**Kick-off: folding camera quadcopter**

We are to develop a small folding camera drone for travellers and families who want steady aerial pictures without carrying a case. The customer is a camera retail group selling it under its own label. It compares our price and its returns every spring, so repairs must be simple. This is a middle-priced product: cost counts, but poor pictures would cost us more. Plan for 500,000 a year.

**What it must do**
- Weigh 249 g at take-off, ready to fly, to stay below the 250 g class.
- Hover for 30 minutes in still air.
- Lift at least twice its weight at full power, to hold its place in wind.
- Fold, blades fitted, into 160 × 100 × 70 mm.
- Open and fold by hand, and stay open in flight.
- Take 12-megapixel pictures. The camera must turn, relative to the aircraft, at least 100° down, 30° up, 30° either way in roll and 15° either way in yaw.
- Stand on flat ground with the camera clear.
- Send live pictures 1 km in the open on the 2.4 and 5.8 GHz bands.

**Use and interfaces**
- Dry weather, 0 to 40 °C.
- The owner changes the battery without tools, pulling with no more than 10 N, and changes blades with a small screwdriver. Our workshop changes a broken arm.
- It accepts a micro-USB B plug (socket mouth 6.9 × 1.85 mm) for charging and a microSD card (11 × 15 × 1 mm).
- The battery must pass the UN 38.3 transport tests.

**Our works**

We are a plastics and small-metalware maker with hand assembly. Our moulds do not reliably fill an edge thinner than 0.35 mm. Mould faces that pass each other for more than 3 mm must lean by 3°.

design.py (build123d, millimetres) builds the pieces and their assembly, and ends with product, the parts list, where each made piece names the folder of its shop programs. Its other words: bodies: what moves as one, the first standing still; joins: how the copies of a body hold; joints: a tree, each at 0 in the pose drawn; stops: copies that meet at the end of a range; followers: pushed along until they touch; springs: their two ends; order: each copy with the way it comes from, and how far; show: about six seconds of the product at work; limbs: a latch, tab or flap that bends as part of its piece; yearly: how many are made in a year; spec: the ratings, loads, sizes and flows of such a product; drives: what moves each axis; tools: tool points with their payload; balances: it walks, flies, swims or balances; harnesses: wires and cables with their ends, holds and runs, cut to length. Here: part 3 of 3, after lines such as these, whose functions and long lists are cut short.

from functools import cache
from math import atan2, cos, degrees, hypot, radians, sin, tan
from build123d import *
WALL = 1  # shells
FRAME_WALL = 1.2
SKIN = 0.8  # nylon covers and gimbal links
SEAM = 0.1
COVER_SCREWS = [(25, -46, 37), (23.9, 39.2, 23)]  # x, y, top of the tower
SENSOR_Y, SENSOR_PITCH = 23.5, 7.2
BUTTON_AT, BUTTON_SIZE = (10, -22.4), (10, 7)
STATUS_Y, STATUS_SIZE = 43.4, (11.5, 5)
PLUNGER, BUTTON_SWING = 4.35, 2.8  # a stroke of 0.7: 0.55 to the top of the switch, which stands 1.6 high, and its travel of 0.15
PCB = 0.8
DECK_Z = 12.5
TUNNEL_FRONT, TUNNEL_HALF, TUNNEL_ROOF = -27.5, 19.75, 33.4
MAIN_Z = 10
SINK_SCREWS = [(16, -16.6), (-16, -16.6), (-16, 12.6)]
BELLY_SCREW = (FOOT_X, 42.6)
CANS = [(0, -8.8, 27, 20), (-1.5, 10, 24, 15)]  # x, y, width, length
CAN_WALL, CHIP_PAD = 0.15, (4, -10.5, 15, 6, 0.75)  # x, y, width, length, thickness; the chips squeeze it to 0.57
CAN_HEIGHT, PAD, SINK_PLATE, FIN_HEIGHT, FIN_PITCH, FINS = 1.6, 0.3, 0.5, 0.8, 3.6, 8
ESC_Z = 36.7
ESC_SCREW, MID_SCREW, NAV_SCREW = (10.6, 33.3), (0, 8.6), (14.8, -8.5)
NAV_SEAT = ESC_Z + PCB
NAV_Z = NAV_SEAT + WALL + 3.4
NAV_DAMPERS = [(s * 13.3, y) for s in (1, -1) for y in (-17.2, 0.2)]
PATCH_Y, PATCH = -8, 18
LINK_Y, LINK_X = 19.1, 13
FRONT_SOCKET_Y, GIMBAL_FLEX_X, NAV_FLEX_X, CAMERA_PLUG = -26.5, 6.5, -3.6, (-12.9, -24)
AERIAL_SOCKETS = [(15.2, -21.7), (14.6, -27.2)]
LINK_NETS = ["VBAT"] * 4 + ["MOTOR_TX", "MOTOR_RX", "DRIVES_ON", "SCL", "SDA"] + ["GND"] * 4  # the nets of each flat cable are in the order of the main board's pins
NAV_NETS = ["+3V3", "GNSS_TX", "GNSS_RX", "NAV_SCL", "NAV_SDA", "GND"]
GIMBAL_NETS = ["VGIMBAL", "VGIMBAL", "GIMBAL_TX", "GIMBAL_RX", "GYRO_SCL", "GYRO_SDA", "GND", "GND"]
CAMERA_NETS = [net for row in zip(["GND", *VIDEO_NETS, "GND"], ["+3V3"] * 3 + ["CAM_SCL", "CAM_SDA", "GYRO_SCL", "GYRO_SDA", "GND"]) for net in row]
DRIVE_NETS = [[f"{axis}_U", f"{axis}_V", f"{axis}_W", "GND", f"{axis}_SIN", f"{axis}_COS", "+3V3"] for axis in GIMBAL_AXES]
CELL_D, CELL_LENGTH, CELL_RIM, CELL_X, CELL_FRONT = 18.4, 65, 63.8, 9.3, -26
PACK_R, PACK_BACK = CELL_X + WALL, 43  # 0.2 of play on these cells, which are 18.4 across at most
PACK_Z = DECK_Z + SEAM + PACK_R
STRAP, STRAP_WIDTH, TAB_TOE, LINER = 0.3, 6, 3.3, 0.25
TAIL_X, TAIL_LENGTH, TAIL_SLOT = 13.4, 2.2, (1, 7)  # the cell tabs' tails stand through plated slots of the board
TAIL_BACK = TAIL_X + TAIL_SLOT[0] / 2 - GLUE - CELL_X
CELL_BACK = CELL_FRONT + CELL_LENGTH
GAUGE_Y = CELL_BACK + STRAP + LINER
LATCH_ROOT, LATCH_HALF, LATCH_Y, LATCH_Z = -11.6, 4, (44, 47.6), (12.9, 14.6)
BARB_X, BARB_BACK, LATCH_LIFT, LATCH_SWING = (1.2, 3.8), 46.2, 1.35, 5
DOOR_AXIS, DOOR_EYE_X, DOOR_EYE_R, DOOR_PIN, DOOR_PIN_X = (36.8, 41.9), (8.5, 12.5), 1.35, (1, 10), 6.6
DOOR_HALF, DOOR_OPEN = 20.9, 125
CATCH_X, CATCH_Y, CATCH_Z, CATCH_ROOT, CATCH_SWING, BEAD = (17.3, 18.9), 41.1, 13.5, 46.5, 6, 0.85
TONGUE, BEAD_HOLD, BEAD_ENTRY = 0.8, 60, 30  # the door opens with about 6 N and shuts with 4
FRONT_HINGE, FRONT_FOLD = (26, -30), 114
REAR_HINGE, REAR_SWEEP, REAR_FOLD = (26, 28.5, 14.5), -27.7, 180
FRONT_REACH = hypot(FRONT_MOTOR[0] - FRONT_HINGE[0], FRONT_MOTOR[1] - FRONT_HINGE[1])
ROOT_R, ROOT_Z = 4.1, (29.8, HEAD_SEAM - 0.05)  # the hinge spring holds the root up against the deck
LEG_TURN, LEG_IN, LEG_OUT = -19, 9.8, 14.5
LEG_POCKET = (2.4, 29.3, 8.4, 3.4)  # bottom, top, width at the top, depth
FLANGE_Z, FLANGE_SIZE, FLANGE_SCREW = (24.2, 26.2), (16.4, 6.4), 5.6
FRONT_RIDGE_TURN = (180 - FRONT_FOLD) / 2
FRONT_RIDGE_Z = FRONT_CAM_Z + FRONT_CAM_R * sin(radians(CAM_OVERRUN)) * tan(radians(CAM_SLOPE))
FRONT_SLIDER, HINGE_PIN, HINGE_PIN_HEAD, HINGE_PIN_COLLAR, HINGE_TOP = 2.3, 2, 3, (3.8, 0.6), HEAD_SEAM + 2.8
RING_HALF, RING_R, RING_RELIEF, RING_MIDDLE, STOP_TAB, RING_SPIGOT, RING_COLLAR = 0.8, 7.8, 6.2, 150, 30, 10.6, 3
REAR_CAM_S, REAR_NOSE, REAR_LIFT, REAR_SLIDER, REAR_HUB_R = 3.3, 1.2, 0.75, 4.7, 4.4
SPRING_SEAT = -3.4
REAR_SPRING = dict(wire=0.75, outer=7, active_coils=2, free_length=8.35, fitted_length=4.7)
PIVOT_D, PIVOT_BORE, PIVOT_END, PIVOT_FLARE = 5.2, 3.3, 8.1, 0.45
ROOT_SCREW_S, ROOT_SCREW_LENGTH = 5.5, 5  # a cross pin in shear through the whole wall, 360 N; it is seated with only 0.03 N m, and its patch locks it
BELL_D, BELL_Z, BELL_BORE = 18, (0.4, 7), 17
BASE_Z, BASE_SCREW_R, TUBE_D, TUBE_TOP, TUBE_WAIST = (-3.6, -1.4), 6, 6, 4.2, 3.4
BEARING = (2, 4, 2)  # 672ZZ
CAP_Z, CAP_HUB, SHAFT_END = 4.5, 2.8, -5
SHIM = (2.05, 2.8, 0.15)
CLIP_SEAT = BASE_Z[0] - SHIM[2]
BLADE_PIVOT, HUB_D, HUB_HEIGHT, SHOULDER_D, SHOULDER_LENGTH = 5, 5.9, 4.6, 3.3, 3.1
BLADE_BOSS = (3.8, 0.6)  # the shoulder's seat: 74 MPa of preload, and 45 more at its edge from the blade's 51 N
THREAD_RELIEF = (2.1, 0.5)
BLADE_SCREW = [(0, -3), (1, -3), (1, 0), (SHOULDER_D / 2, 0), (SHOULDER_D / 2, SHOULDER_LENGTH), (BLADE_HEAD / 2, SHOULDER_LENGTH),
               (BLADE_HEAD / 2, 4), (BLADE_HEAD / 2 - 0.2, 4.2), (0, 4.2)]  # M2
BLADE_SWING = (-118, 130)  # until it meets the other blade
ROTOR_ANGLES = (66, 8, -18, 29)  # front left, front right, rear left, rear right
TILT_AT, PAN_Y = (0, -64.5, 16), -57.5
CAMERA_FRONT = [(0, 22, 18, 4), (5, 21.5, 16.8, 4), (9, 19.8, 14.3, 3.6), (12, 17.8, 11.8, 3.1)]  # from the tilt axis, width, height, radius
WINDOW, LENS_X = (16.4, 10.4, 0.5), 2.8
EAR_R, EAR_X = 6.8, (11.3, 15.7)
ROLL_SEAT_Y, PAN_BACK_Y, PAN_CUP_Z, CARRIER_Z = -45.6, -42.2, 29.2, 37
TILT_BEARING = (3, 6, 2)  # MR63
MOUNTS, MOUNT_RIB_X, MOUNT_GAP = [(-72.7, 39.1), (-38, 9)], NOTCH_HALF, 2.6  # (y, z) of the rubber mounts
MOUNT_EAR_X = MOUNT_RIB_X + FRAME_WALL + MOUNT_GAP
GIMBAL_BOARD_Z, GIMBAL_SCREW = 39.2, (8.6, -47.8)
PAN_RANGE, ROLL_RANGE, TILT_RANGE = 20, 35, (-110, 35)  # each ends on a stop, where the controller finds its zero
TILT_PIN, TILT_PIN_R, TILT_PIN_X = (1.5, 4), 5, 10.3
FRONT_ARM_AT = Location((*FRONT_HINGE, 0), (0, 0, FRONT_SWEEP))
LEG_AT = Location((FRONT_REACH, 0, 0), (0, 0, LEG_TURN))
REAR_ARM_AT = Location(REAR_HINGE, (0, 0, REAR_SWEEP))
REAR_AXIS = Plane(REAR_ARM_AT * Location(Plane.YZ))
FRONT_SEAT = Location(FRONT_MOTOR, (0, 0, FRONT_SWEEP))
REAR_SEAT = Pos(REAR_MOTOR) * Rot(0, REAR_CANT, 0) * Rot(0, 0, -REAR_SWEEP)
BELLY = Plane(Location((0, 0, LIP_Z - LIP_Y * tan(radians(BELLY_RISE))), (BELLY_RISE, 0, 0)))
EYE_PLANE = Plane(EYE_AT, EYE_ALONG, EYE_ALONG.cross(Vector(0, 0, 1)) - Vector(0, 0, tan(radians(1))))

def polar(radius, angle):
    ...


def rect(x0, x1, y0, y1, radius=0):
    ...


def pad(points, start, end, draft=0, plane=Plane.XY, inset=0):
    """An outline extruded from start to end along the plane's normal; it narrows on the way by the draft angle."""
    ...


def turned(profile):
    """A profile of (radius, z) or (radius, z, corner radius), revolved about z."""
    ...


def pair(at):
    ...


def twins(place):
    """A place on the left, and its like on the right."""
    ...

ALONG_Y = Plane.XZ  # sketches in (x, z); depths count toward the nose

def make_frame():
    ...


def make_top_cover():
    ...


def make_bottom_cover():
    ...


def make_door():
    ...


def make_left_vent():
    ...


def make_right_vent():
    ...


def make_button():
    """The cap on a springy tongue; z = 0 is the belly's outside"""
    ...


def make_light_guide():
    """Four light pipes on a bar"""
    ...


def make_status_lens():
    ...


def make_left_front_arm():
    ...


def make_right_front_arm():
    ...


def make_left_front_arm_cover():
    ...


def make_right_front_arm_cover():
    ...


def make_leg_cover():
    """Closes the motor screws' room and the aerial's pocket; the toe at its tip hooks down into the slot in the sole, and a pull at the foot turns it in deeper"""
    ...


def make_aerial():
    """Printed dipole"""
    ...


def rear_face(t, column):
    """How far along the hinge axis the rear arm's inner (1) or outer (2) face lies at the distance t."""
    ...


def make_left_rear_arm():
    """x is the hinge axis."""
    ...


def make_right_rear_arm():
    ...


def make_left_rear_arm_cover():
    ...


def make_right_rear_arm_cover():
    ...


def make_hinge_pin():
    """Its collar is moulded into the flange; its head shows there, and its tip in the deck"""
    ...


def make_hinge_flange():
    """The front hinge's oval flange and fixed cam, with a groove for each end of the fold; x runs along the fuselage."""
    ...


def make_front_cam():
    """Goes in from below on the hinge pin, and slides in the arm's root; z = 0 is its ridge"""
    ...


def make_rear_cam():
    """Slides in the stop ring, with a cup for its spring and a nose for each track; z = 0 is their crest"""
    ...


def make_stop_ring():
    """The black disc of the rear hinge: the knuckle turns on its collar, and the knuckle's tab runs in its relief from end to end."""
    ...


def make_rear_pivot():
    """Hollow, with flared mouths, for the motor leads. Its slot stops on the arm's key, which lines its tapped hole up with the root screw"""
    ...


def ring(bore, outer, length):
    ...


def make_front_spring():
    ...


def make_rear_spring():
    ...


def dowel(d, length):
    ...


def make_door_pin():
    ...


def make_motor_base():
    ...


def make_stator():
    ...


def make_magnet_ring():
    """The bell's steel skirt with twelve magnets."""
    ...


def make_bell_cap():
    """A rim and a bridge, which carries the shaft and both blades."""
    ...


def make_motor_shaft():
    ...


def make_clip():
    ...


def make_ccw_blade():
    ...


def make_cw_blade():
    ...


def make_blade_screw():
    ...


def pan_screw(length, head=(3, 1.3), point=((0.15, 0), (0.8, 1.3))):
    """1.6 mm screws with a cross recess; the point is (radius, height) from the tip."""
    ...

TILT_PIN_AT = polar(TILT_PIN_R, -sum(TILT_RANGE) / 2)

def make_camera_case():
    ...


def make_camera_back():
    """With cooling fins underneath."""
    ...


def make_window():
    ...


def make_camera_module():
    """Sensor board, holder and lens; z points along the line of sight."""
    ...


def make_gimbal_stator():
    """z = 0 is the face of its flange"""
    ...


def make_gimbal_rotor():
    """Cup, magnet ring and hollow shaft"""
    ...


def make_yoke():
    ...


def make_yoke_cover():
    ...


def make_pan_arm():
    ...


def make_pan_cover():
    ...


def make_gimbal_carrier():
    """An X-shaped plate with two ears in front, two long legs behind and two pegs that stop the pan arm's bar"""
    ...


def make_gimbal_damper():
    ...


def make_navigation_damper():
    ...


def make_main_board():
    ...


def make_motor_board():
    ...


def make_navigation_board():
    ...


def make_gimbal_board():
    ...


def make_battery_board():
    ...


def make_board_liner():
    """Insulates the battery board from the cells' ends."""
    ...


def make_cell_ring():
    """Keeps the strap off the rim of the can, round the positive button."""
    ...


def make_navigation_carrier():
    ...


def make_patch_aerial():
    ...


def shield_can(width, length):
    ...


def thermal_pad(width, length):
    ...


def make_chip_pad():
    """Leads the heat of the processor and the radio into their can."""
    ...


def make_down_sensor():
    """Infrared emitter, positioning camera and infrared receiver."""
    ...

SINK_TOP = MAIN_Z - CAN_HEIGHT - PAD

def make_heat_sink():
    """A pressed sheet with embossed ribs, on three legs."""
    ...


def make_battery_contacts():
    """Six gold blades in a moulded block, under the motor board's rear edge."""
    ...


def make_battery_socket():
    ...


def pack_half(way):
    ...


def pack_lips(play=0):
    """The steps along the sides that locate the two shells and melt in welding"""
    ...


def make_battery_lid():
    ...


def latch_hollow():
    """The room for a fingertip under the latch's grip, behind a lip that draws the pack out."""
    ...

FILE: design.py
def make_battery_tray():
    """The lower shell, with the latch behind its back wall."""
    (front, back), (low, high), tip = LATCH_Y, LATCH_Z, DECK_Z - 0.7
    with BuildPart() as tray:
        add([pack_half(-1), *pack_lips()])
        gusset = pad([(PACK_BACK - 1, low), (back, low), (back - 0.1, high + 1), (front + 1, PACK_Z - 2), (PACK_BACK - 1, PACK_Z - 2)], -20, 0, plane=Plane.YZ)
        add([pad(rect(LATCH_ROOT - 2.2, LATCH_ROOT, PACK_BACK - 0.5, back + 1), low, PACK_Z, 0.6) & gusset, pad(rect(LATCH_ROOT - 1, 0, front, back), low, high, 0.6)])
        add(pad(rect(-LATCH_HALF, LATCH_HALF, front, back), low, PACK_Z - LATCH_LIFT, 0.6) - latch_hollow())
        add(pad([(front, low), (front, DECK_Z + 0.15), (BARB_BACK - 0.4, tip), (BARB_BACK, tip), (BARB_BACK, low)], *BARB_X, plane=Plane.YZ))
    return tray.part


def make_cell_link():
    with BuildPart() as link:
        with BuildSketch():
            RectangleRounded(2 * CELL_X + 5, STRAP_WIDTH, 1)
        extrude(amount=STRAP)
    return link.part


@cache
def make_cell_tab():
    """Welded to the cell; its tail is then soldered from the board's open side."""
    with BuildPart() as tab:
        add(pad([(-TAB_TOE, 0), (TAIL_BACK, 0, 2 * STRAP), (TAIL_BACK, TAIL_LENGTH), (TAIL_BACK - STRAP, TAIL_LENGTH), (TAIL_BACK - STRAP, STRAP, STRAP), (-TAB_TOE, STRAP)],
                -STRAP_WIDTH / 2, STRAP_WIDTH / 2, plane=ALONG_Y))
        fillet([*tab.edges().filter_by(Axis.Z).group_by(Axis.X)[0], *tab.edges().filter_by(Axis.X).group_by(Axis.Z)[-1]], 1)
    return tab.part


@cache
def make_cell():
    r = CELL_D / 2
    with BuildPart() as cell:
        add(turned([(0, 0), (r - 0.4, 0), (r, 0.5), (r, CELL_RIM - 0.5), (r - 0.4, CELL_RIM), (3.3, CELL_RIM), (3.3, CELL_LENGTH), (0, CELL_LENGTH)]))
    return cell.part


# ---------------------------------------------------------------- places

UPSIDE_DOWN = Rot(180, 0, 0)
FRONT_ARMS, REAR_ARMS, REAR_AXES, LEGS = twins(FRONT_ARM_AT), twins(REAR_ARM_AT), twins(REAR_AXIS), twins(FRONT_ARM_AT * LEG_AT)
FLANGES = twins(Location((*FRONT_HINGE, 0), (0, 0, 90)))
FRONT_CAMS = twins(Location((*FRONT_HINGE, FRONT_RIDGE_Z), (0, 0, 90 + FRONT_RIDGE_TURN)))
STOP_RINGS = twins(Location(REAR_AXIS) * Rot(0, 0, RING_MIDDLE))
REAR_CAMS = twins(Location(REAR_AXIS) * Pos(0, 0, REAR_CAM_S) * Rot(0, 0, 90) * UPSIDE_DOWN)
REAR_PIVOTS = [place * Rot(0, 0, turn) for place, turn in zip(REAR_AXES, (0, 180))]
CELLS = [Pos(s * CELL_X, CELL_FRONT + CELL_LENGTH * (s < 0), PACK_Z) * Rot(-90 * s, 0, 0) for s in (1, -1)]
VENTS = twins(EYE_PLANE.offset(-FRAME_WALL))
SEATS = twins(FRONT_SEAT) + twins(REAR_SEAT)  # front left, front right, rear left, rear right
SPINS = (-1, 1, 1, -1)  # anticlockwise from above is 1

BELLS = [seat * Rot(0, 0, angle - degrees(atan2(seat.x_axis.direction.Y, seat.x_axis.direction.X))) for seat, angle in zip(SEATS, ROTOR_ANGLES)]
PIVOTS = [[bell * Rot(0, 0, turn) * Pos(BLADE_PIVOT, 0, BELL_Z[1]) for turn in (0, 180)] for bell in BELLS]
CAMERA_AT = Pos(TILT_AT)
DRIVES = [Location(Plane(at, z_dir=way)) for at, way in (((0, PAN_Y, CARRIER_Z), (0, 0, -1)), ((0, ROLL_SEAT_Y, TILT_AT[2]), (0, -1, 0)), ((-EAR_X[0] - WALL, *TILT_AT[1:]), (1, 0, 0)))]
TILT_AXIS = CAMERA_AT * Location(Plane.YZ)
MAIN_AT = Pos(0, 0, MAIN_Z + PCB) * Rot(0, 180, 0)
GAUGE_AT = Location(Plane((0, GAUGE_Y, PACK_Z), (-1, 0, 0), (0, 1, 0)))

if __name__ == "__main__":
    long_screw, short_screw, shim = pan_screw(5), pan_screw(4), ring(*SHIM)
    motor_screw, root_screw = (pan_screw(length, (3.2, 1.3), [(0.6, 0), (0.8, 0.2)]) for length in (3, ROOT_SCREW_LENGTH))
    base, stator, magnet_ring, cap, shaft, clip = make_motor_base(), make_stator(), make_magnet_ring(), make_bell_cap(), make_motor_shaft(), make_clip()
    outer_ring, inner_ring, blade_screw = ring(2.9, BEARING[1], BEARING[2]), ring(BEARING[0], 2.85, BEARING[2]), make_blade_screw()
    assembly = Compound(children=[
        Location() * make_frame(),  # Frame-1
        Location() * make_top_cover(),  # Top cover-1
        Location() * make_bottom_cover(),  # Bottom cover-1
        Location() * make_door(),  # Door-1
        *[place * make_door_pin() for place in twins(Plane((DOOR_PIN_X, *DOOR_AXIS), z_dir=(1, 0, 0)))],  # Door pin
        VENTS[0] * make_left_vent(),  # Left vent-1
        VENTS[1] * make_right_vent(),  # Right vent-1
        Location(BELLY) * Pos(BUTTON_AT) * make_button(),  # Button-1
        Location(BELLY) * Pos(0, BUTTON_AT[1]) * make_light_guide(),  # Light guide-1
        Location(BELLY) * Pos(0, STATUS_Y) * make_status_lens(),  # Status lens-1
        *[Pos(s * x, y, top - 1) * UPSIDE_DOWN * long_screw for x, y, top in COVER_SCREWS for s in (1, -1)],  # Cover screw
        *[Pos(*at, DECK_Z - 0.7) * long_screw for at in pair(BELLY_SCREW)],  # Cover screw

        FRONT_ARMS[0] * make_left_front_arm(),  # Left front arm-1
        FRONT_ARMS[1] * make_right_front_arm(),  # Right front arm-1
        FRONT_ARMS[0] * make_left_front_arm_cover(),  # Left front arm cover-1
        FRONT_ARMS[1] * make_right_front_arm_cover(),  # Right front arm cover-1
        *[place * make_leg_cover() for place in LEGS],  # Leg cover
        *[place * make_aerial() for place in LEGS],  # Aerial
        *[place * make_hinge_flange() for place in FLANGES],  # Hinge flange
        *[place * make_hinge_pin() for place in FLANGES],  # Hinge pin
        *[place * make_front_cam() for place in FRONT_CAMS],  # Front cam
        *[place * Pos(0, 0, FRONT_SLIDER) * make_front_spring() for place in FRONT_CAMS],  # Front spring
        *[place * Pos(s * FLANGE_SCREW, 0, FLANGE_Z[1] - SKIN) * UPSIDE_DOWN * short_screw for place in FLANGES for s in (1, -1)],  # Flange screw

        REAR_ARMS[0] * make_left_rear_arm(),  # Left rear arm-1
        REAR_ARMS[1] * make_right_rear_arm(),  # Right rear arm-1
        REAR_ARMS[0] * make_left_rear_arm_cover(),  # Left rear arm cover-1
        REAR_ARMS[1] * make_right_rear_arm_cover(),  # Right rear arm cover-1
        *[place * make_stop_ring() for place in STOP_RINGS],  # Stop ring
        *[place * make_rear_cam() for place in REAR_CAMS],  # Rear cam
        *[place * Pos(0, 0, SPRING_SEAT) * make_rear_spring() for place in REAR_AXES],  # Rear spring
        *[place * make_rear_pivot() for place in REAR_PIVOTS],  # Rear pivot
        *[place * Pos(ROOT_SCREW_S, 0, -PIVOT_BORE / 2 - ROOT_SCREW_LENGTH) * UPSIDE_DOWN * root_screw for place in REAR_ARMS],  # Root screw

        *[seat * base for seat in SEATS],  # Motor base
        *[seat * stator for seat in SEATS],  # Stator
        *[seat * Pos(*polar(BASE_SCREW_R, 120 * k), BASE_Z[0] - 1.2) * UPSIDE_DOWN * motor_screw for seat in SEATS for k in range(3)],  # Motor screw
        *[seat * Pos(0, 0, z) * outer_ring for seat in SEATS for z in (BASE_Z[0], TUBE_TOP - BEARING[2])],  # Bearing outer ring
        *[seat * Pos(0, 0, z) * inner_ring for seat in SEATS for z in (BASE_Z[0], TUBE_TOP - BEARING[2])],  # Bearing inner ring
        *[bell * magnet_ring for bell in BELLS],  # Magnet ring
        *[bell * cap for bell in BELLS],  # Bell cap
        *[bell * shaft for bell in BELLS],  # Motor shaft
        *[seat * Pos(0, 0, CLIP_SEAT) * shim for seat in SEATS],  # Shim
        *[seat * Pos(0, 0, CLIP_SEAT - 0.44) * clip for seat in SEATS],  # Shaft clip
        *[place * make_ccw_blade() for places, spin in zip(PIVOTS, SPINS) if spin > 0 for place in places],  # CCW blade
        *[place * make_cw_blade() for places, spin in zip(PIVOTS, SPINS) if spin < 0 for place in places],  # CW blade
        *[place * Pos(0, 0, BLADE_BOSS[1]) * blade_screw for places in PIVOTS for place in places],  # Blade screw

        Location() * make_gimbal_carrier(),  # Gimbal carrier-1
        *[place * make_gimbal_damper() for at in MOUNTS for place in twins(Plane((MOUNT_EAR_X + 1, *at), z_dir=(-1, 0, 0)))],  # Gimbal damper
        *[place * make_gimbal_stator() for place in DRIVES],  # Gimbal stator
        *[place * make_gimbal_rotor() for place in DRIVES],  # Gimbal rotor
        Location() * make_pan_arm(),  # Pan arm-1
        Location() * make_pan_cover(),  # Pan cover-1
        CAMERA_AT * make_yoke(),  # Yoke-1
        *[CAMERA_AT * Rot(0, turn, 0) * make_yoke_cover() for turn in (0, 180)],  # Yoke cover
        TILT_AXIS * Pos(0, 0, EAR_X[0] + WALL) * ring(4.25, TILT_BEARING[1], TILT_BEARING[2]),  # Tilt bearing outer ring-1
        TILT_AXIS * Pos(0, 0, EAR_X[0] + WALL) * ring(TILT_BEARING[0], 4.2, TILT_BEARING[2]),  # Tilt bearing inner ring-1
        TILT_AXIS * Pos(0, 0, 8.8) * dowel(TILT_BEARING[0], 6),  # Trunnion-1
        TILT_AXIS * Pos(*TILT_PIN_AT, TILT_PIN_X) * dowel(*TILT_PIN),  # Tilt stop pin-1
        CAMERA_AT * make_camera_case(),  # Camera case-1
        CAMERA_AT * make_camera_back(),  # Camera back-1
        CAMERA_AT * make_window(),  # Window-1
        CAMERA_AT * Pos(LENS_X, 0, 0) * Location(ALONG_Y) * make_camera_module(),  # Camera module-1
        Pos(0, 0, GIMBAL_BOARD_Z) * make_gimbal_board(),  # Gimbal board-1
        *[Pos(*at, GIMBAL_BOARD_Z + PCB) * short_screw for at in pair(GIMBAL_SCREW)],  # Board screw

        Pos(0, 0, ESC_Z) * make_motor_board(),  # Motor board-1
        Location() * make_battery_contacts(),  # Battery contacts-1
        *[Pos(*at, ESC_Z + PCB) * short_screw for at in pair(ESC_SCREW)],  # Board screw
        Pos(0, 0, NAV_SEAT) * make_navigation_carrier(),  # Navigation carrier-1
        *[Pos(*at, NAV_SEAT + WALL) * long_screw for at in (MID_SCREW, *pair(NAV_SCREW))],  # Carrier screw
        *[Pos(*at, NAV_Z + PCB) * UPSIDE_DOWN * make_navigation_damper() for at in NAV_DAMPERS],  # Navigation damper
        Pos(0, 0, NAV_Z) * make_navigation_board(),  # Navigation board-1
        Pos(0, PATCH_Y, NAV_Z + PCB) * make_patch_aerial(),  # Patch aerial-1
        MAIN_AT * make_main_board(),  # Main board-1
        Pos(*CANS[0][:2], MAIN_Z) * UPSIDE_DOWN * shield_can(*CANS[0][2:]),  # Processor shield-1
        Pos(*CANS[1][:2], MAIN_Z) * UPSIDE_DOWN * shield_can(*CANS[1][2:]),  # Controller shield-1
        Pos(*CANS[0][:2], SINK_TOP) * thermal_pad(*CANS[0][2:]),  # Processor pad-1
        Pos(*CANS[1][:2], SINK_TOP) * thermal_pad(*CANS[1][2:]),  # Controller pad-1
        Pos(*CHIP_PAD[:2], MAIN_Z - CAN_HEIGHT + CAN_WALL) * make_chip_pad(),  # Chip pad-1
        Pos(0, SENSOR_Y, MAIN_Z) * UPSIDE_DOWN * make_down_sensor(),  # Down sensor-1
        Location() * make_heat_sink(),  # Heat sink-1
        *[Pos(*at, MAIN_Z - SINK_PLATE) * UPSIDE_DOWN * long_screw for at in SINK_SCREWS],  # Sink screw

        Location() * make_battery_tray(),  # Battery tray-1
        Location() * make_battery_lid(),  # Battery lid-1
        *[place * make_cell() for place in CELLS],  # Cell
        *[place * Pos(0, 0, CELL_RIM) * make_cell_ring() for place in CELLS],  # Cell ring
        Pos(0, CELL_FRONT, PACK_Z) * Location(ALONG_Y) * make_cell_link(),  # Cell link-1
        *[place * make_cell_tab() for place in twins(Plane((CELL_X, CELL_BACK, PACK_Z), (1, 0, 0), (0, 1, 0)))],  # Cell tab
        GAUGE_AT * make_board_liner(),  # Board liner-1
        GAUGE_AT * make_battery_board(),  # Battery board-1
        Location() * make_battery_socket(),  # Battery socket-1
    ])


# ---------------------------------------------------------------- the product

GREY, BLACK, SLATE, GRAPHITE = "#c4c8cc plastic", "#1b1c1f plastic", "#343c48 plastic", "#3b3f47 plastic"
SIDES, ROTORS = ("Left", "Right"), ("front left rotor", "front right rotor", "rear left rotor", "rear right rotor")
ARMS = [f"{side} {end} arm" for end in ("front", "rear") for side in SIDES]
FOLDS = [f"{arm.lower()} fold" for arm in ARMS]
BLADES = [[f"{'CCW' if spin > 0 else 'CW'} blade-{2 * (k // 2) + j}" for j in (1, 2)] for k, spin in enumerate(SPINS)]
UP, DOWN, FORE, AFT, PORT, STARBOARD = [0, 0, 1], [0, 0, -1], [0, -1, 0], [0, 1, 0], [1, 0, 0], [-1, 0, 0]


def made(material, finish, *names):
    return {name: {"folder": name.lower().replace(" ", "_"), "material": material, "finish": finish} for name in names}


def bought(name, material, finish, grams, **more):
    return {"bought": name, "material": material, "finish": finish, "grams": grams, **more}


def thread(male, d, pitch, start, end):
    return {"male": male, "d": d, "pitch": pitch, "from": start, "to": end}


def copies(name, *numbers):
    return [f"{name}-{n}" for n in numbers]


def spot(place, *at):
    return list((place * Pos(*at)).position)


def way(place, *direction):
    return list((place * Pos(*direction)).position - place.position)


def put(names, source=None, travel=20, **more):
    return {"put": [names] if isinstance(names, str) else names, **({"from": source, "travel": travel} if source else {}), **more}


def bearing(n):
    return [f"Bearing outer ring-{n}", f"Bearing inner ring-{n}"]


ROTOR_MOTOR = "frameless brushless outer-rotor motor 1503, 9N12P, 2400 rpm/V, 7.2 V, 3.5 A peak"
ROTOR_BEARING = "ball bearing 672ZZ 2x4x2, radial play MC5 (13 to 20 um)"  # the press fits take up part of the play
GIMBAL_MOTOR = "brushless gimbal motor 1004 with hollow shaft, ball bearings and two Hall sensors, 7.2 V 0.3 A"
pieces = {
    **made("PC-ABS", GREY, "Frame", "Top cover", "Bottom cover", "Door", "Button"),
    **made("PC-ABS", BLACK, "Left vent", "Right vent", "Navigation carrier"),
    **made("PC-ABS V0", GRAPHITE, "Battery tray", "Battery lid"),
    **made("PC", "clear", "Light guide", "Status lens"),
    **made("PA6-GF30", GREY, *ARMS, *[f"{arm} cover" for arm in ARMS], "Leg cover"),
    **made("PA6-GF30", BLACK, "Hinge flange", "Stop ring", "Gimbal carrier"),
    **made("PA6-GF30", SLATE, "CCW blade", "CW blade"),
    **made("PBT-GF30", GRAPHITE, "Pan arm", "Pan cover", "Yoke", "Yoke cover", "Camera case", "Camera back"),
    **made("acetal (POM)", "white plastic", "Front cam", "Rear cam"),
    **made("silicone", "black rubber", "Gimbal damper", "Navigation damper"),
    **made("spring steel", "steel", "Front spring", "Rear spring"),
    **made("cold-heading steel C10C", "nickel", "Rear pivot"),
    **made("bolt steel 23MnB4", "nickel", "Hinge pin", "Blade screw"),
    **made("stainless steel 420", "steel", "Motor shaft"),
    **made("aluminium A380", "aluminium", "Motor base", "Bell cap"),
    **made("aluminium 5052-H32", "black paint", "Heat sink"),
    **made("nickel silver", "nickel", "Cell link", "Cell tab"),
    **made("PET", "white plastic", "Board liner", "Cell ring"),
    **made("FR4", BLACK, "Main board", "Motor board", "Navigation board", "Gimbal board", "Battery board"),
    "Cover screw": {"bought": "TAPPING 1.6x5"},
    "Flange screw": {"bought": "TAPPING 1.6x4", "finish": "blackened steel"},
    "Board screw": {"bought": "TAPPING 1.6x4", "finish": "blackened steel"},
    "Carrier screw": {"bought": "TAPPING 1.6x5"},
    "Sink screw": {"bought": "TAPPING 1.6x5"},
    "Motor screw": {"bought": "ISO7045 M1.6x3"},
    "Root screw": {"bought": "ISO7045 M1.6x5"},
    "Door pin": bought("coiled spring pin 1 x 10, to ISO 8750", "spring steel", "steel", 0.04),
    "Tilt stop pin": {"bought": "ISO2338 1.5x4"},
    "Trunnion": {"bought": "ISO2338 3x6"},
    "Shaft clip": {"bought": "DIN6799 1.5"},
    "Shim": bought("shim washer 2 x 2.8 x 0.15", "brass", "brass", 0.004),
    "Stator": bought(ROTOR_MOTOR, "copper", "copper", 3),  # windings on silicon steel
    "Magnet ring": bought(ROTOR_MOTOR, "steel", "steel", 2.4),
    "Bearing outer ring": bought(ROTOR_BEARING, "bearing steel 100Cr6", "steel", 0.07),
    "Bearing inner ring": bought(ROTOR_BEARING, "bearing steel 100Cr6", "steel", 0.04),
    "Tilt bearing outer ring": bought("ball bearing MR63 3x6x2", "bearing steel 100Cr6", "steel", 0.13),
    "Tilt bearing inner ring": bought("ball bearing MR63 3x6x2", "bearing steel 100Cr6", "steel", 0.07),
    "Gimbal stator": bought(GIMBAL_MOTOR, "aluminium", "blackened steel", 0.9),
    "Gimbal rotor": bought(GIMBAL_MOTOR, "steel", "steel", 0.9),
    "Camera module": bought("camera module, 1/2.3 inch 12 MP sensor with 83 degree f/2.8 lens and gyroscope, 3.3 V 0.5 W", "glass", "#123c38 plastic", 3),
    "Window": bought("coated cover glass 16.4 x 10.4 x 0.5", "glass", "clear", 0.2),
    "Aerial": bought("printed dipole antenna 2.4/5.8 GHz with coaxial lead", "FR4", BLACK, 0.1),
    "Patch aerial": bought("ceramic GNSS patch antenna 18 x 18 x 2", "ceramic", "#e3cfb0 plastic", 2.8),
    "Down sensor": bought("infrared time-of-flight and optical-flow sensor module, 3.3 V 0.2 W", "PC", BLACK, 0.8),
    "Processor shield": bought("RF shield can 27 x 20 x 1.6", "nickel silver", "nickel", 0.9),
    "Controller shield": bought("RF shield can 24 x 15 x 1.6", "nickel silver", "nickel", 0.6),
    "Chip pad": bought("thermal pad 15 x 6 x 0.75, 5 W/mK", "silicone", "#58b4e6 plastic", 0.18),
    "Processor pad": bought("thermal pad 21 x 16 x 0.4, 5 W/mK", "silicone", "#58b4e6 plastic", 0.4),
    "Controller pad": bought("thermal pad 18 x 11 x 0.4, 5 W/mK", "silicone", "#58b4e6 plastic", 0.2),
    "Battery contacts": bought("blade battery connector, 6-way, 2 mm pitch, 7 A a blade", "brass", "gold", 0.5),  # in an insulating block
    "Battery socket": bought("blade battery receptacle, 6-way, 2 mm pitch, 7 A a contact", "PBT-GF30", BLACK, 0.3),
    "Cell": bought("lithium-ion cell 18650, 18.4 x 65 at most, 3.6 V 2400 mAh, 15 A", "steel", "#3f7f5f plastic", 45),
}
pieces["Motor base"]["threads"] = [thread(False, 1.6, 0.35, *[[*polar(BASE_SCREW_R, 120 * k), z] for z in BASE_Z]) for k in range(3)]
pieces["Bell cap"]["threads"] = [thread(False, 2, 0.4, [s * BLADE_PIVOT, 0, BELL_Z[1] + BLADE_BOSS[1] - THREAD_RELIEF[1]], [s * BLADE_PIVOT, 0, CAP_Z]) for s in (1, -1)]
pieces["Rear pivot"]["threads"] = [thread(False, 1.6, 0.35, [0, -PIVOT_D / 2, ROOT_SCREW_S], [0, -PIVOT_BORE / 2, ROOT_SCREW_S])]
pieces["Blade screw"]["threads"] = [thread(True, 2, 0.4, [0, 0, 0], [0, 0, BLADE_SCREW[0][1]])]

bodies = {
    "fuselage": ["Frame-1"],
    "pan arm": ["Pan arm-1", "Pan cover-1", "Gimbal rotor-1", "Gimbal stator-2"],
    "yoke": ["Yoke-1", "Yoke cover-1", "Yoke cover-2", "Gimbal rotor-2", "Gimbal stator-3", "Tilt bearing outer ring-1", "Tilt stop pin-1"],
    "camera": ["Camera case-1", "Camera back-1", "Window-1", "Camera module-1", "Gimbal rotor-3", "Trunnion-1", "Tilt bearing inner ring-1"],
    "door": ["Door-1", "Door pin-1", "Door pin-2"],
    "battery": ["Battery tray-1", "Battery lid-1", "Cell-1", "Cell-2", "Cell link-1", "Cell tab-1", "Cell tab-2", "Cell ring-1", "Cell ring-2", "Board liner-1",
                "Battery board-1", "Battery socket-1"],
}
joints = [
    {"name": "pan", "type": "hinge", "on": "fuselage", "moves": "pan arm", "at": [0, PAN_Y, CARRIER_Z - 2], "axis": UP, "range": [-PAN_RANGE, PAN_RANGE]},
    {"name": "camera roll", "type": "hinge", "on": "pan arm", "moves": "yoke", "at": [0, ROLL_SEAT_Y - 2, TILT_AT[2]], "axis": FORE, "range": [-ROLL_RANGE, ROLL_RANGE]},
    {"name": "tilt", "type": "hinge", "on": "yoke", "moves": "camera", "at": TILT_AT, "axis": STARBOARD, "range": TILT_RANGE},
    {"name": "door", "type": "hinge", "on": "fuselage", "moves": "door", "at": [0, *DOOR_AXIS], "axis": PORT, "range": [0, DOOR_OPEN], "after": {"left catch": CATCH_SWING, "right catch": CATCH_SWING},
     "holds_by": ["Door pin-1", "Top cover-1"]},
    {"name": "battery", "type": "slide", "on": "fuselage", "moves": "battery", "at": [0, 0, PACK_Z], "axis": AFT, "range": [0, 80], "comes_out": True,
     "after": {"door": DOOR_OPEN, "battery latch": LATCH_SWING}},
]
limbs = [{"name": "battery latch", "of": "Battery tray-1", "box": [[LATCH_ROOT + 0.05, PACK_BACK + 0.5, 11], [LATCH_HALF + 0.3, 49, PACK_Z]],
          "at": [LATCH_ROOT, sum(LATCH_Y) / 2, sum(LATCH_Z) / 2], "axis": FORE, "range": [0, LATCH_SWING]},
         {"name": "button", "of": "Button-1", "box": [[-15.5, -8, -1], [6, 5, 6]], "at": spot(Location(BELLY) * Pos(BUTTON_AT), -15.5, -5.2, 1.6), "axis": FORE, "range": [0, BUTTON_SWING]},
         *[{"name": name, "of": "Door-1", "box": [[min(xs) - 0.2, CATCH_Y - 2, DECK_Z], [max(xs) + 0.2, CATCH_ROOT, CATCH_Z + 1.5]], "at": [xs[0], CATCH_ROOT, CATCH_Z + TONGUE / 2],
            "axis": STARBOARD, "range": [0, CATCH_SWING]} for name, xs in (("left catch", CATCH_X), ("right catch", [-x for x in CATCH_X]))]]
joins = [
    ["Left vent-1", "Frame-1", "glue"], ["Right vent-1", "Frame-1", "glue"], ["Bottom cover-1", "Frame-1", "snap"], ["Top cover-1", "Frame-1", "snap"],
    ["Door pin-1", "Door-1", "press"], ["Door pin-2", "Door-1", "press"],
    *[[name, "Bottom cover-1", "weld"] for name in ("Button-1", "Light guide-1", "Status lens-1")],
    ["Gimbal stator-1", "Gimbal carrier-1", "glue"], ["Gimbal rotor-1", "Pan arm-1", "glue"], ["Gimbal stator-2", "Pan arm-1", "glue"], ["Pan cover-1", "Pan arm-1", "glue"],
    *[[name, "Yoke-1", "glue"] for name in ("Gimbal rotor-2", "Gimbal stator-3", "Yoke cover-1", "Yoke cover-2", "Tilt stop pin-1")],
    ["Tilt bearing outer ring-1", "Yoke-1", "glue"], ["Tilt bearing inner ring-1", "Trunnion-1", "press"],
    *[[name, "Camera case-1", "glue"] for name in ("Gimbal rotor-3", "Trunnion-1", "Window-1", "Camera back-1")], ["Camera module-1", "Camera back-1", "glue"],
    ["Battery contacts-1", "Motor board-1", "solder"], ["Patch aerial-1", "Navigation board-1", "solder"],
    *[[name, "Main board-1", "solder"] for name in ("Processor shield-1", "Controller shield-1", "Down sensor-1")],
    *[[name, "Processor shield-1", "glue"] for name in ("Chip pad-1", "Processor pad-1")], ["Controller pad-1", "Controller shield-1", "glue"],
    ["Battery lid-1", "Battery tray-1", "weld"], ["Battery socket-1", "Battery board-1", "solder"],
    ["Board liner-1", "Battery board-1", "glue"], ["Cell ring-1", "Cell-1", "glue"], ["Cell ring-2", "Cell-2", "glue"],  # self-adhesive film
    *[join for n in (1, 2) for join in (["Cell link-1", f"Cell-{n}", "weld"], [f"Cell tab-{n}", f"Cell-{n}", "weld"], [f"Cell tab-{n}", "Battery board-1", "solder"], [f"Cell-{n}", "Battery tray-1", "glue"])],
]
# Gimbal motors: 1.2 mN m at 0.3 A is 8 kPa in an air gap 7.8 across and 1.6 long.
drives = [{"joint": joint, "by": [f"Gimbal stator-{n}", f"Gimbal rotor-{n}"], "rated": 0.0006, "peak": 0.0012, "speed": 100} for n, joint in enumerate(("pan", "camera roll", "tilt"), 1)]
stops = [{"joint": "battery", "at": 0, "between": ["Battery tray-1", "Frame-1"]}, {"joint": "door", "at": DOOR_OPEN, "between": ["Door-1", "Top cover-1"]},
         *[{"joint": "pan", "at": s * PAN_RANGE, "between": ["Pan arm-1", "Gimbal carrier-1"]} for s in (1, -1)],
         *[{"joint": "camera roll", "at": s * ROLL_RANGE, "between": ["Yoke-1", "Pan arm-1"]} for s in (1, -1)],
         *[{"joint": "tilt", "at": at, "between": ["Camera back-1", "Tilt stop pin-1"]} for at in TILT_RANGE]]
followers, springs, arm_steps = [], [], []

for k, (arm, fold, rotor, seat) in enumerate(zip(ARMS, FOLDS, ROTORS, SEATS)):
    n, m, link = k + 1, k % 2 + 1, arm.lower()
    above, below, motor_screws = way(seat, 0, 0, 1), way(seat, 0, 0, -1), copies("Motor screw", 3 * k + 1, 3 * k + 2, 3 * k + 3)
    bodies[link] = [f"{arm}-1", f"{arm} cover-1", f"Motor base-{n}", f"Stator-{n}", *motor_screws, *copies("Bearing outer ring", 2 * n - 1, 2 * n)]
    bodies[rotor] = [f"Bell cap-{n}", f"Magnet ring-{n}", f"Motor shaft-{n}", f"Shim-{n}", f"Shaft clip-{n}", *copies("Bearing inner ring", 2 * n - 1, 2 * n), *copies("Blade screw", 2 * n - 1, 2 * n)]
    joins += [[f"{arm} cover-1", f"{arm}-1", "weld"], [f"Stator-{n}", f"Motor base-{n}", "glue"], [f"Magnet ring-{n}", f"Bell cap-{n}", "glue"], [f"Motor shaft-{n}", f"Bell cap-{n}", "press"],
              # The outer rings also get retaining compound; the inner rings are only a push fit, between the cap and the clip
              *[join for b in (2 * n - 1, 2 * n) for join in ([f"Bearing outer ring-{b}", f"Motor base-{n}", "press"], [f"Bearing inner ring-{b}", f"Motor shaft-{n}", "press"])]]
    joins += [[screw, f"Motor base-{n}", "glue"] for screw in motor_screws] + [[screw, f"Bell cap-{n}", "glue"] for screw in copies("Blade screw", 2 * n - 1, 2 * n)]  # a locking patch that a driver undoes
    arm_steps += [
        {"group": f"bell {n}", "steps": [put(f"Bell cap-{n}"), put(f"Motor shaft-{n}", below), put(f"Magnet ring-{n}", below)]},  # then balanced with a dab of putty
        {"group": f"motor {n}", "steps": [put(f"Motor base-{n}"), put(bearing(2 * n - 1), below), put(bearing(2 * n), above), put(f"Stator-{n}", above),
                                          put(f"@bell {n}", above), put(f"Shim-{n}", below), put(f"Shaft clip-{n}", way(seat, -1, 0, 0))]}]
    on_arm = [put(f"{arm}-1"), put(f"@motor {n}", above), put(motor_screws, below, 45)]
    if k < 2:
        place, cam, spring = FRONT_ARMS[k], f"Front cam-{m}", f"Front spring-{m}"
        bodies[link] += [f"Leg cover-{m}", f"Aerial-{m}", spring]
        joints += [{"name": fold, "type": "hinge", "on": "fuselage", "moves": link, "at": spot(place, 0, 0, sum(ROOT_Z) / 2), "axis": (UP, DOWN)[k], "range": [0, FRONT_FOLD],
                    "after": {FOLDS[k + 2]: REAR_FOLD}, "lifted": True},
                   {"name": f"{link} cam", "type": "slide", "on": link, "moves": f"{link} cam", "at": spot(place, 0, 0, FRONT_RIDGE_Z), "axis": UP, "range": [0, 0.8]}]
        followers.append({"joint": f"{link} cam", "between": [cam, f"Hinge flange-{m}"], "toward": -1})
        springs.append({"copy": spring, "from": [link, spot(place, 0, 0, ROOT_Z[1] - WALL)], "to": [f"{link} cam", spot(place, 0, 0, FRONT_RIDGE_Z + FRONT_SLIDER)]})
        stops += [{"joint": fold, "at": at, "between": [f"{arm}-1", "Frame-1"]} for at in (0, FRONT_FOLD)]
        joins += [[f"Hinge pin-{m}", f"Hinge flange-{m}", "overmould"], [f"Aerial-{m}", f"{arm}-1", "glue"], [f"Leg cover-{m}", f"{arm}-1", "snap"]]
        arm_steps += [
            {"group": link, "steps": [*on_arm, put(f"Aerial-{m}", way(place, -1, 0, 0))]},
            {"group": f"hinge {m}", "steps": [put(f"Hinge pin-{m}"), put(f"Hinge flange-{m}", DOWN), put(cam, UP), put(spring, UP)]},  # the flange is moulded round the pin
            put(f"@{link}", way(place, 1, 0, 0), 30), put(f"@hinge {m}", DOWN, 40), put(copies("Flange screw", 2 * m - 1, 2 * m), DOWN, 30)]  # the screws bite before the spring bears
    else:
        place, cam, spring = REAR_ARMS[k - 2], f"Rear cam-{m}", f"Rear spring-{m}"
        outward, inward = way(place, 1, 0, 0), way(place, -1, 0, 0)
        bodies[link] += [f"Rear pivot-{m}", f"Root screw-{m}"]
        joins.append([f"Root screw-{m}", f"Rear pivot-{m}", "glue"])  # locking patch
        joints += [{"name": fold, "type": "hinge", "on": "fuselage", "moves": link, "at": spot(place, 0, 0, 0), "axis": (inward, outward)[k - 2], "range": [0, REAR_FOLD], "lifted": True},
                   {"name": f"{link} cam", "type": "slide", "on": "fuselage", "moves": f"{link} cam", "at": spot(place, 0, 0, 0), "axis": inward, "range": [0, REAR_LIFT + SEAM]}]
        followers.append({"joint": f"{link} cam", "between": [cam, f"{arm}-1"], "toward": -1})
        springs.append({"copy": spring, "from": ["fuselage", spot(place, SPRING_SEAT, 0, 0)], "to": [f"{link} cam", spot(place, SPRING_SEAT + REAR_SPRING["fitted_length"], 0, 0)]})
        stops += [{"joint": fold, "at": at, "between": [f"{arm}-1", f"Stop ring-{m}"]} for at in (0, REAR_FOLD)]
        arm_steps += [{"group": link, "steps": on_arm}, put(f"Rear pivot-{m}", path=[[12.8 * v for v in inward], [0, 0, 2.4], [11 * inward[0], 0, 4], [0, 25, 0]]), put(f"Stop ring-{m}", outward), put(spring, outward),
                      put(cam, outward), put(f"@{link}", outward), put(f"Root screw-{m}", DOWN)]
    bodies[f"{link} cam"] = [cam]
    joints.append({"name": rotor, "type": "hinge", "on": link, "moves": rotor, "at": spot(seat, 0, 0, 0), "axis": way(seat, 0, 0, SPINS[k])})
    drives.append({"joint": rotor, "by": [f"Stator-{n}", f"Magnet ring-{n}"], "rated": 0.007, "peak": 0.013, "speed": 14000 * 6})
    for j, (blade, pivot) in enumerate(zip(BLADES[k], PIVOTS[k]), 1):
        bodies[f"{rotor} blade {j}"] = [blade]
        joints.append({"name": f"{rotor} blade {j}", "type": "hinge", "on": rotor, "moves": f"{rotor} blade {j}", "at": spot(pivot, 0, 0, 2), "axis": way(seat, 0, 0, SPINS[k]), "range": BLADE_SWING})

order = [
    put("Frame-1"), *[put(f"{side} vent-1", path=[way(place, 0, 0, -3), [0, 0, 20]]) for side, place in zip(SIDES, VENTS)],
    *arm_steps,
    {"group": "motor board", "steps": [put("Motor board-1"), put("Battery contacts-1", DOWN)]},
    put("@motor board", path=[[0, 0, 0.6], [0, -2, 0], [0, 0, 20]]), put(copies("Board screw", 3, 4), UP),
    {"group": "can", "steps": [put("Processor shield-1"), put("Chip pad-1", UP)]},
    {"group": "main board", "steps": [put("Main board-1"), put("@can", DOWN), put(["Controller shield-1", "Down sensor-1"], DOWN)]},
    put("@main board", DOWN),
    # The arms are wired and closed on the bench, before they go on, and are changed whole; their covers stand here, after the leads' far ends
    *[put(f"{arm} cover-1", way(place, 0, s, 0), 8) for arm, place, s in zip(ARMS, FRONT_ARMS, (1, -1))], put(copies("Leg cover", 1, 2), DOWN, 40),
    *[put(f"{arm} cover-1", way(place, -1, 0, 0), 4) for arm, place in zip(ARMS[2:], REAR_ARMS)],
    {"group": "camera", "steps": [put("Camera back-1"), put("Camera module-1", FORE), put("Camera case-1", FORE), put("Window-1", FORE)]},
    # The trunnion is pressed in on the bench, with the anvil under the inner ring; both then slide into their seats with glue
    {"group": "tilt bearing", "steps": [put(["Tilt bearing inner ring-1", "Tilt bearing outer ring-1"]), put("Trunnion-1", STARBOARD)]},
    {"group": "yoke", "steps": [put("Yoke-1"), put("@camera", FORE, 30), put(["Gimbal stator-3", "Gimbal rotor-3"], STARBOARD), put("@tilt bearing", PORT), put("Tilt stop pin-1", PORT)]},
    {"group": "gimbal", "steps": [put("Gimbal carrier-1"), put(["Gimbal stator-1", "Gimbal rotor-1"], UP), put("Pan arm-1", DOWN, 35), put(["Gimbal stator-2", "Gimbal rotor-2"], AFT),
                                  put("@yoke", FORE, 30), put("Gimbal board-1", UP), put(copies("Board screw", 1, 2), UP), put("Pan cover-1", AFT),
                                  put("Yoke cover-1", PORT), put("Yoke cover-2", STARBOARD)]},
    put("@gimbal", path=[[0, 0, 4.6], [0, 2, 1.4], [0, 6.2, 0], [0, 0, 50]]), put(copies("Gimbal damper", 1, 3), STARBOARD, 9), put(copies("Gimbal damper", 2, 4), PORT, 9),
    {"group": "navigation", "steps": [put("Navigation carrier-1"), put(copies("Navigation damper", 1, 2, 3, 4), UP), put("Navigation board-1", UP), put("Patch aerial-1", UP)]},
    put("@navigation", UP), put(copies("Carrier screw", 1, 2, 3), UP),
    put(["Processor pad-1", "Controller pad-1"], DOWN), put("Heat sink-1", DOWN), put(copies("Sink screw", 1, 2, 3), DOWN),
    {"group": "belly", "steps": [put("Bottom cover-1"), put(["Button-1", "Light guide-1", "Status lens-1"], UP)]},
    put("@belly", DOWN), put(copies("Cover screw", 5, 6), UP, 35),
    *[{"group": f"cell {n}", "steps": [put(f"Cell-{n}"), put(f"Cell ring-{n}", source)]} for n, source in ((1, AFT), (2, FORE))],
    {"group": "gauge", "steps": [put("Battery board-1"), put("Battery socket-1", FORE), put("Board liner-1", FORE)]},
    {"group": "cells", "steps": [put("Cell link-1"), put("@cell 1", AFT), put("@cell 2", AFT, 70), put(copies("Cell tab", 1, 2), AFT), put("@gauge", AFT)]},
    {"group": "battery", "steps": [put("Battery tray-1"), put("@cells", UP), put("Battery lid-1", UP)]},
    put("Top cover-1", UP, 40), put(copies("Cover screw", 1, 2, 3, 4), DOWN, 40),
    put("@battery", AFT, 80), put("Door-1", path=[[0, 0, 1], [0, 25, 0]]), put("Door pin-1", PORT), put("Door pin-2", STARBOARD),
    *[step for k, seat in enumerate(SEATS) for step in (put(BLADES[k], way(seat, 0, 0, 1)), put(copies("Blade screw", 2 * k + 1, 2 * k + 2), way(seat, 0, 0, 1)))],
]

# Supply: two cells, 7.2 V, 4.7 A in hover and 14 A for seconds, through the battery board's 15 A fuse and switches and the blade contacts to the motor board.
# Motor board: four bridges with amplified shunts, which hold each rotor motor's three leads to 2.5 A, and 3.5 A for seconds; 7.2 V, 1 A by a 2 A fuse and the link flex to the main board.
# Main board: 3.3 V and 1.2 V, 1 A each, for its chips, the down sensor, the camera and the navigation board (flex); switched 7.2 V by flex to the gimbal board.
# Gimbal board: three drivers, 0.3 A each; seven cores to each motor carry its phases and Hall sensors; it reads the camera's gyroscope itself.
# The button takes the supply off the gimbal board and off the motor board's controller and gate drivers. Wiring
PHASES = [("A", "black"), ("B", "white"), ("C", "red")]
LENGTHS = {"front motor": (45, 49.5, 21), "rear motor": (37, 60, 23), "Left aerial": (70, 49, 28), "Right aerial": (70, 49, 50)}


def sided(side, points, place=Location()):
    """Points of the left side, for the left (1) or the right (-1)."""
    return [[side * x, y, z] for x, y, z in (spot(place, *p) for p in points)]


def anchor(copy, at, along, side=1, place=Location()):
    return {"by": "glue", "on": copy, "at": sided(side, [at], place)[0], "along": sided(side, [way(place, *along)])[0]}


def lead(copy, at, out, side=1, place=Location(), **more):
    return {"by": "lead", "on": copy, "at": sided(side, [at], place)[0], "out": sided(side, [way(place, *out)])[0], **more}


def socket(name, ref, **more):
    return {"board": f"{name} board-1", "ref": ref, **more}


def through_hinge(kind, in_arm, in_hinge, in_body, **more):
    a, b, c = LENGTHS[kind]
    return [["tip", a, *in_arm, "arm"], {"via": ["arm", b, *in_hinge, "body"], **more}, ["body", c, *in_body, "board"]]

def motor_leads(n, side, seat, holds, runs, slant):
    return {"name": f"Motor {n} leads", "after": "@motor board", "holds": dict(zip(("arm", "body"), holds)), "runs": runs,
            "ends": {"tip": lead(f"Stator-{n}", (-5, 0, -0.15), (-0.5, 0, -1), side, seat, row=sided(side, [way(seat, 0, 1, 0)])[0], pitch=1.15),
                     "board": socket("Motor", f"J{n + 2}", out=[side, slant, 0.4])},
            "wires": [[f"M{n}_{phase}", f"tip.{k}", f"board.{k}", f"AWG26 silicone {colour}", 2.5] for k, (phase, colour) in enumerate(PHASES, 1)]}


def flex(name, after, first, second, nets, route, amps, mirrored=True, **more):
    """A flat cable without a twist. Where the main board, which lies face down, mirrors the other socket's row, the first pin meets the last."""
    cores = [[net, str(len(nets) + 1 - k if mirrored else k), str(k), "black", amps] for k, net in enumerate(nets, 1)]
    return {"name": name, "after": after, "ends": {"a": socket(*first), "b": socket(*second)}, "runs": [{"via": ["a", *route, "b"], "dressed": True}],
            "cables": [{"kind": f"FFC {len(nets)}-way 0.5 pitch", "from": "a", "to": "b", "cores": cores}], **more}


def rear_way(t, z):
    return (rear_face(t, 1) + rear_face(t, 2)) / 2, t, z


harnesses = []
for m, (side, name) in enumerate(zip((1, -1), SIDES), 1):
    front_arm, rear_arm = f"{name} front arm-1", f"{name} rear arm-1"
    harnesses += [
        motor_leads(m, side, FRONT_SEAT, [anchor(front_arm, (25, -1.2, 36.4), (-1, 0, 0), side, FRONT_ARM_AT), anchor("Frame-1", (18.3, NAV_SCREW[1], 32.5), AFT, side)],
                    through_hinge("front motor", sided(side, [(FRONT_REACH - 9, -0.4, 39.3), (45, -1, 37.4)], FRONT_ARM_AT),
                                  sided(side, [(12, -0.6, 35), (5.2, 2.8, 35), (0, 5.5, 35)], FRONT_ARM_AT) + sided(side, [(22, -24, 35), (18.2, -19.5, 34)]),
                                  sided(side, [(18.5, 0, 35), (18.3, 6, ESC_Z + 2.1)]), cover="braid"), -0.5),
        motor_leads(m + 2, side, REAR_SEAT, [anchor(rear_arm, (rear_face(27, 2) - 2.8, 27, -1), (-0.55, -0.83, 0), side, REAR_ARM_AT), anchor("Frame-1", (22.7, 35.2, 22.5), (0, 0, 1), side)],
                    through_hinge("rear motor", sided(side, [rear_way(49, 1), rear_way(38, -0.5)], REAR_ARM_AT),
                                  sided(side, [(8.2, 11, 0), (9, 3.5, 0), (8.3, 0.8, 0), (6, 0, 0), (0, 0, 0), (-4.8, 0, 0)], REAR_ARM_AT) + sided(side, [(19.4, 32.8, 15.2), (20.8, 35, 17.6)]),
                                  sided(side, [(21.3, 35.1, 26.8), (18.7, 35, 30.5), (18.6, 32, ESC_Z)])), 0.5),
        {"name": f"{name} aerial lead", "after": "@main board",
         "ends": {"tip": lead(f"Aerial-{m}", (LEG_IN + LEG_POCKET[3] - 1, 0, 20), UP, side, FRONT_ARM_AT * LEG_AT),
                  "board": {"on": "Main board-1", "by": "U.FL", "at": [*AERIAL_SOCKETS[m - 1], MAIN_Z - 1.3], "out": DOWN, "row": PORT, "exit": FORE}},
         "holds": {"arm": anchor(front_arm, (25, -1.2, 33), (-1, 0, 0), side, FRONT_ARM_AT), "body": anchor("Frame-1", (17, TUNNEL_FRONT - 1.95, 25), DOWN, side)},
         "runs": through_hinge(f"{name} aerial", sided(side, [(10.4, 0, 26.5), (8.2, 0, 30), (5.5, 0, 33.6), (0, 0, 34.8)], FRONT_ARM_AT * LEG_AT) + sided(side, [(FRONT_REACH - 9, -0.4, 34.9)], FRONT_ARM_AT),
                                sided(side, [(12, -0.6, 32.9), (5, 2.5, 32.8), (0, 5, 32.8)], FRONT_ARM_AT) + sided(side, [(22, -25, 32.8), (17.6, -28.4, 31)]),
                                [[18, -32, 12], [18.3, -31, 7.6], [17.8, -27, 6.8]] if side > 0 else [[-12, -29.6, 19], [8, -29.6, 18.5], [14, -31.8, 15], [15, -33, 11]]),
         "cables": [{"kind": "coax", "d": 0.8, "from": "tip", "to": "board"}]}]

tilt_y, tilt_z = TILT_AT[1:]
bar_y, stem_y, bar_z = tilt_y + 12, PAN_BACK_Y - 1.3, PAN_CUP_Z + 2
CORE_COLOURS = ("black", "white", "red", "brown", "yellow", "green", "orange")


def drive_lead(first, second, nets):
    """Three phases, and four finer cores for the Hall sensors."""
    cores = [[net, str(k), str(k), *((f"{colour} 0.025 mm2", 0.3) if k <= 3 else (colour, 0.01))] for k, (net, colour) in enumerate(zip(nets, CORE_COLOURS), 1)]
    return {"kind": f"{len(nets)}x0.005 flex robot cable", "d": 0.8, "from": first, "to": second, "cores": cores}


harnesses += [
    flex("Link flex", "@main board", ("Motor", "J2"), ("Main", "J1"), [net.replace("VBAT", "VLINK>VBAT") for net in LINK_NETS],
         [17.8, [20, LINK_Y, ESC_Z + 1.7], "wall", 15.9, [19.4, LINK_Y, 9]], 0.25, holds={"wall": {"by": "tape", "on": "Frame-1", "at": [20.05, LINK_Y, PACK_Z], "along": [-0.04, 0, -1], "row": AFT}}),  # 1 A on four cores
    flex("Navigation flex", "@navigation", ("Navigation", "J1"), ("Main", "J2"), NAV_NETS, [43.6, [NAV_FLEX_X, -32.6, NAV_Z + 1.8], [NAV_FLEX_X, -32.6, 9]], 0.1),
    flex("Gimbal flex", "@gimbal", ("Gimbal", "J1"), ("Main", "J3"), GIMBAL_NETS, [35.7, [GIMBAL_FLEX_X, -31, GIMBAL_BOARD_Z + 1.8], [GIMBAL_FLEX_X, -32.8, 9]], 0.45, mirrored=False),
    {"name": "Pan motor lead", "after": "Gimbal board-1",
     "ends": {"motor": lead("Gimbal stator-1", (-4.4, PAN_Y + 2, CARRIER_Z + 0.55), (-0.2, 0.6, 1)), "pads": socket("Gimbal", "J2", out=[0, -1, 0.6])},
     "runs": [["motor", 16, [-6.4, -50, 42.4], "pads"]], "cables": [drive_lead("motor", "pads", DRIVE_NETS[0])]},
    {"name": "Camera bundle", "after": "Gimbal board-1",
     "ends": {"camera": lead("Camera module-1", (LENS_X - 4.85, tilt_y + 1, tilt_z), STARBOARD), "main": socket("Main", "J4", after="@gimbal", by="solder", out=FORE),  # soldered to its board-to-board plug after threading
              "tilt": lead("Gimbal stator-3", (-EAR_X[0] - WALL - 0.55, tilt_y - 0.5, tilt_z - 3.9), (-0.5, 1, 0.3), by="solder", row=UP, pitch=0.45), "tilt pads": socket("Gimbal", "J4", out=[0, -1, 0.5]),
              "roll": lead("Gimbal stator-2", (3.6, ROLL_SEAT_Y + 0.55, tilt_z + 2), (-0.3, 0.5, 1), by="solder", row=PORT, pitch=0.45), "roll pads": socket("Gimbal", "J3", out=[0, -1, 0.5])},
     "holds": {"yoke": anchor("Yoke-1", (-13.6, tilt_y + 9, tilt_z - 1.5), AFT), "stem": anchor("Pan arm-1", (0, stem_y - 0.8, 26.5), UP), "fork": {"at": [0, PAN_Y, CARRIER_Z + 2], "along": UP}},
     "runs": [["camera", 23, [-8, tilt_y, tilt_z], [-12.8, tilt_y, tilt_z], [-14.6, tilt_y + 2, tilt_z], "yoke"],
              ["tilt", 9, "yoke"],
              ["yoke", 34, [-12, bar_y, tilt_z], [-2, bar_y - 0.2, tilt_z], [0, bar_y + 2.4, tilt_z], [0, ROLL_SEAT_Y, tilt_z], [0, stem_y + 0.3, tilt_z + 2.2], "stem"],
              ["roll", 8.5, "stem"],
              ["stem", 24, [0, ROLL_SEAT_Y - 1, bar_z], [0, PAN_Y + 2.2, bar_z - 0.2], [0, PAN_Y, bar_z + 2], "fork"],
              ["fork", 11, [1.2, PAN_Y + 3, 42.2], "roll pads"], ["fork", 11, [-1.2, PAN_Y + 3, 42.2], "tilt pads"],
              ["fork", 69, [-0.5, PAN_Y + 4, 44], [-9, -40, 44], [CAMERA_PLUG[0], -32, 36], [CAMERA_PLUG[0], -32.6, 12], "main"]],
     "cables": [drive_lead("roll", "roll pads", DRIVE_NETS[1]), drive_lead("tilt", "tilt pads", DRIVE_NETS[2]),
                # Sixteen loose micro-coaxial leads, AWG46, which slide on each other as the axes turn
                *[{"kind": "coax", "d": 0.2, "from": "camera", "to": "main", "cores": [[net, str(k), str(k), "black", 0.05 if net in ("+3V3", "GND") else 0.002]]} for k, net in enumerate(CAMERA_NETS, 1)]]},
    {"name": "Middle tap", "after": "@gauge",
     "ends": {"link": {"on": "Cell link-1", "by": "solder", "at": [0, CELL_FRONT + 0.1, PACK_Z + 2.9], "out": [0, 0.7, 1]}, "pad": socket("Battery", "J3", out=FORE)},
     "runs": [["link", 68, [0, CELL_FRONT + 6, PACK_Z + 6], "pad"]], "wires": [["CELL_MIDDLE", "link.1", "pad.1", "AWG32 PTFE blue", 0.05]]},
]


def spin(turns):
    return {rotor: 360 * turns for rotor in ROTORS}


def parked(turns):
    """The rotors stopped so that their blades lie fore and aft once the arms are folded."""
    bearings = (90 - FRONT_FOLD, 90 + FRONT_FOLD, 90 + 2 * REAR_SWEEP, 90 - 2 * REAR_SWEEP)
    return {rotor: 360 * turns + sense * (goal - start) % 180 for rotor, sense, goal, start in zip(ROTORS, SPINS, bearings, ROTOR_ANGLES)}


product = {
    "name": "Folding camera quadcopter",
    "yearly": 500000,
    "pieces": pieces, "bodies": bodies, "joins": joins, "joints": joints, "limbs": limbs, "stops": stops, "followers": followers, "springs": springs,
    "drives": drives, "order": order, "harnesses": harnesses,
    "tools": [{"on": "Camera case-1", "at": [LENS_X, TILT_AT[1] - CAMERA_FRONT[-1][0], TILT_AT[2]], "payload_kg": 0}],
    "balances": True,  # it flies: a rotor lifts 61 gf at 9000 rpm and 148 gf at 14000
    "show": [
        {"move": {**spin(3), "tilt": -90}, "seconds": 1.3, "steady": True},
        {"move": {**spin(6), "tilt": -20, "pan": 18, "camera roll": 20}, "seconds": 1.2, "steady": True},
        {"move": {**spin(9), "tilt": 15, "pan": -18, "camera roll": -20}, "seconds": 1.2, "steady": True},
        {"move": {**parked(10), "tilt": 0, "pan": 0, "camera roll": 0}, "seconds": 1},
        {"move": dict.fromkeys(FOLDS[2:], REAR_FOLD), "seconds": 1},
        {"move": dict.fromkeys(FOLDS[:2], FRONT_FOLD), "seconds": 1},
    ],
    "spec": {"grams": 249, "size": [None, None, 55], "volts": 7.2, "watts": 34, "run_hours": 0.5},
}
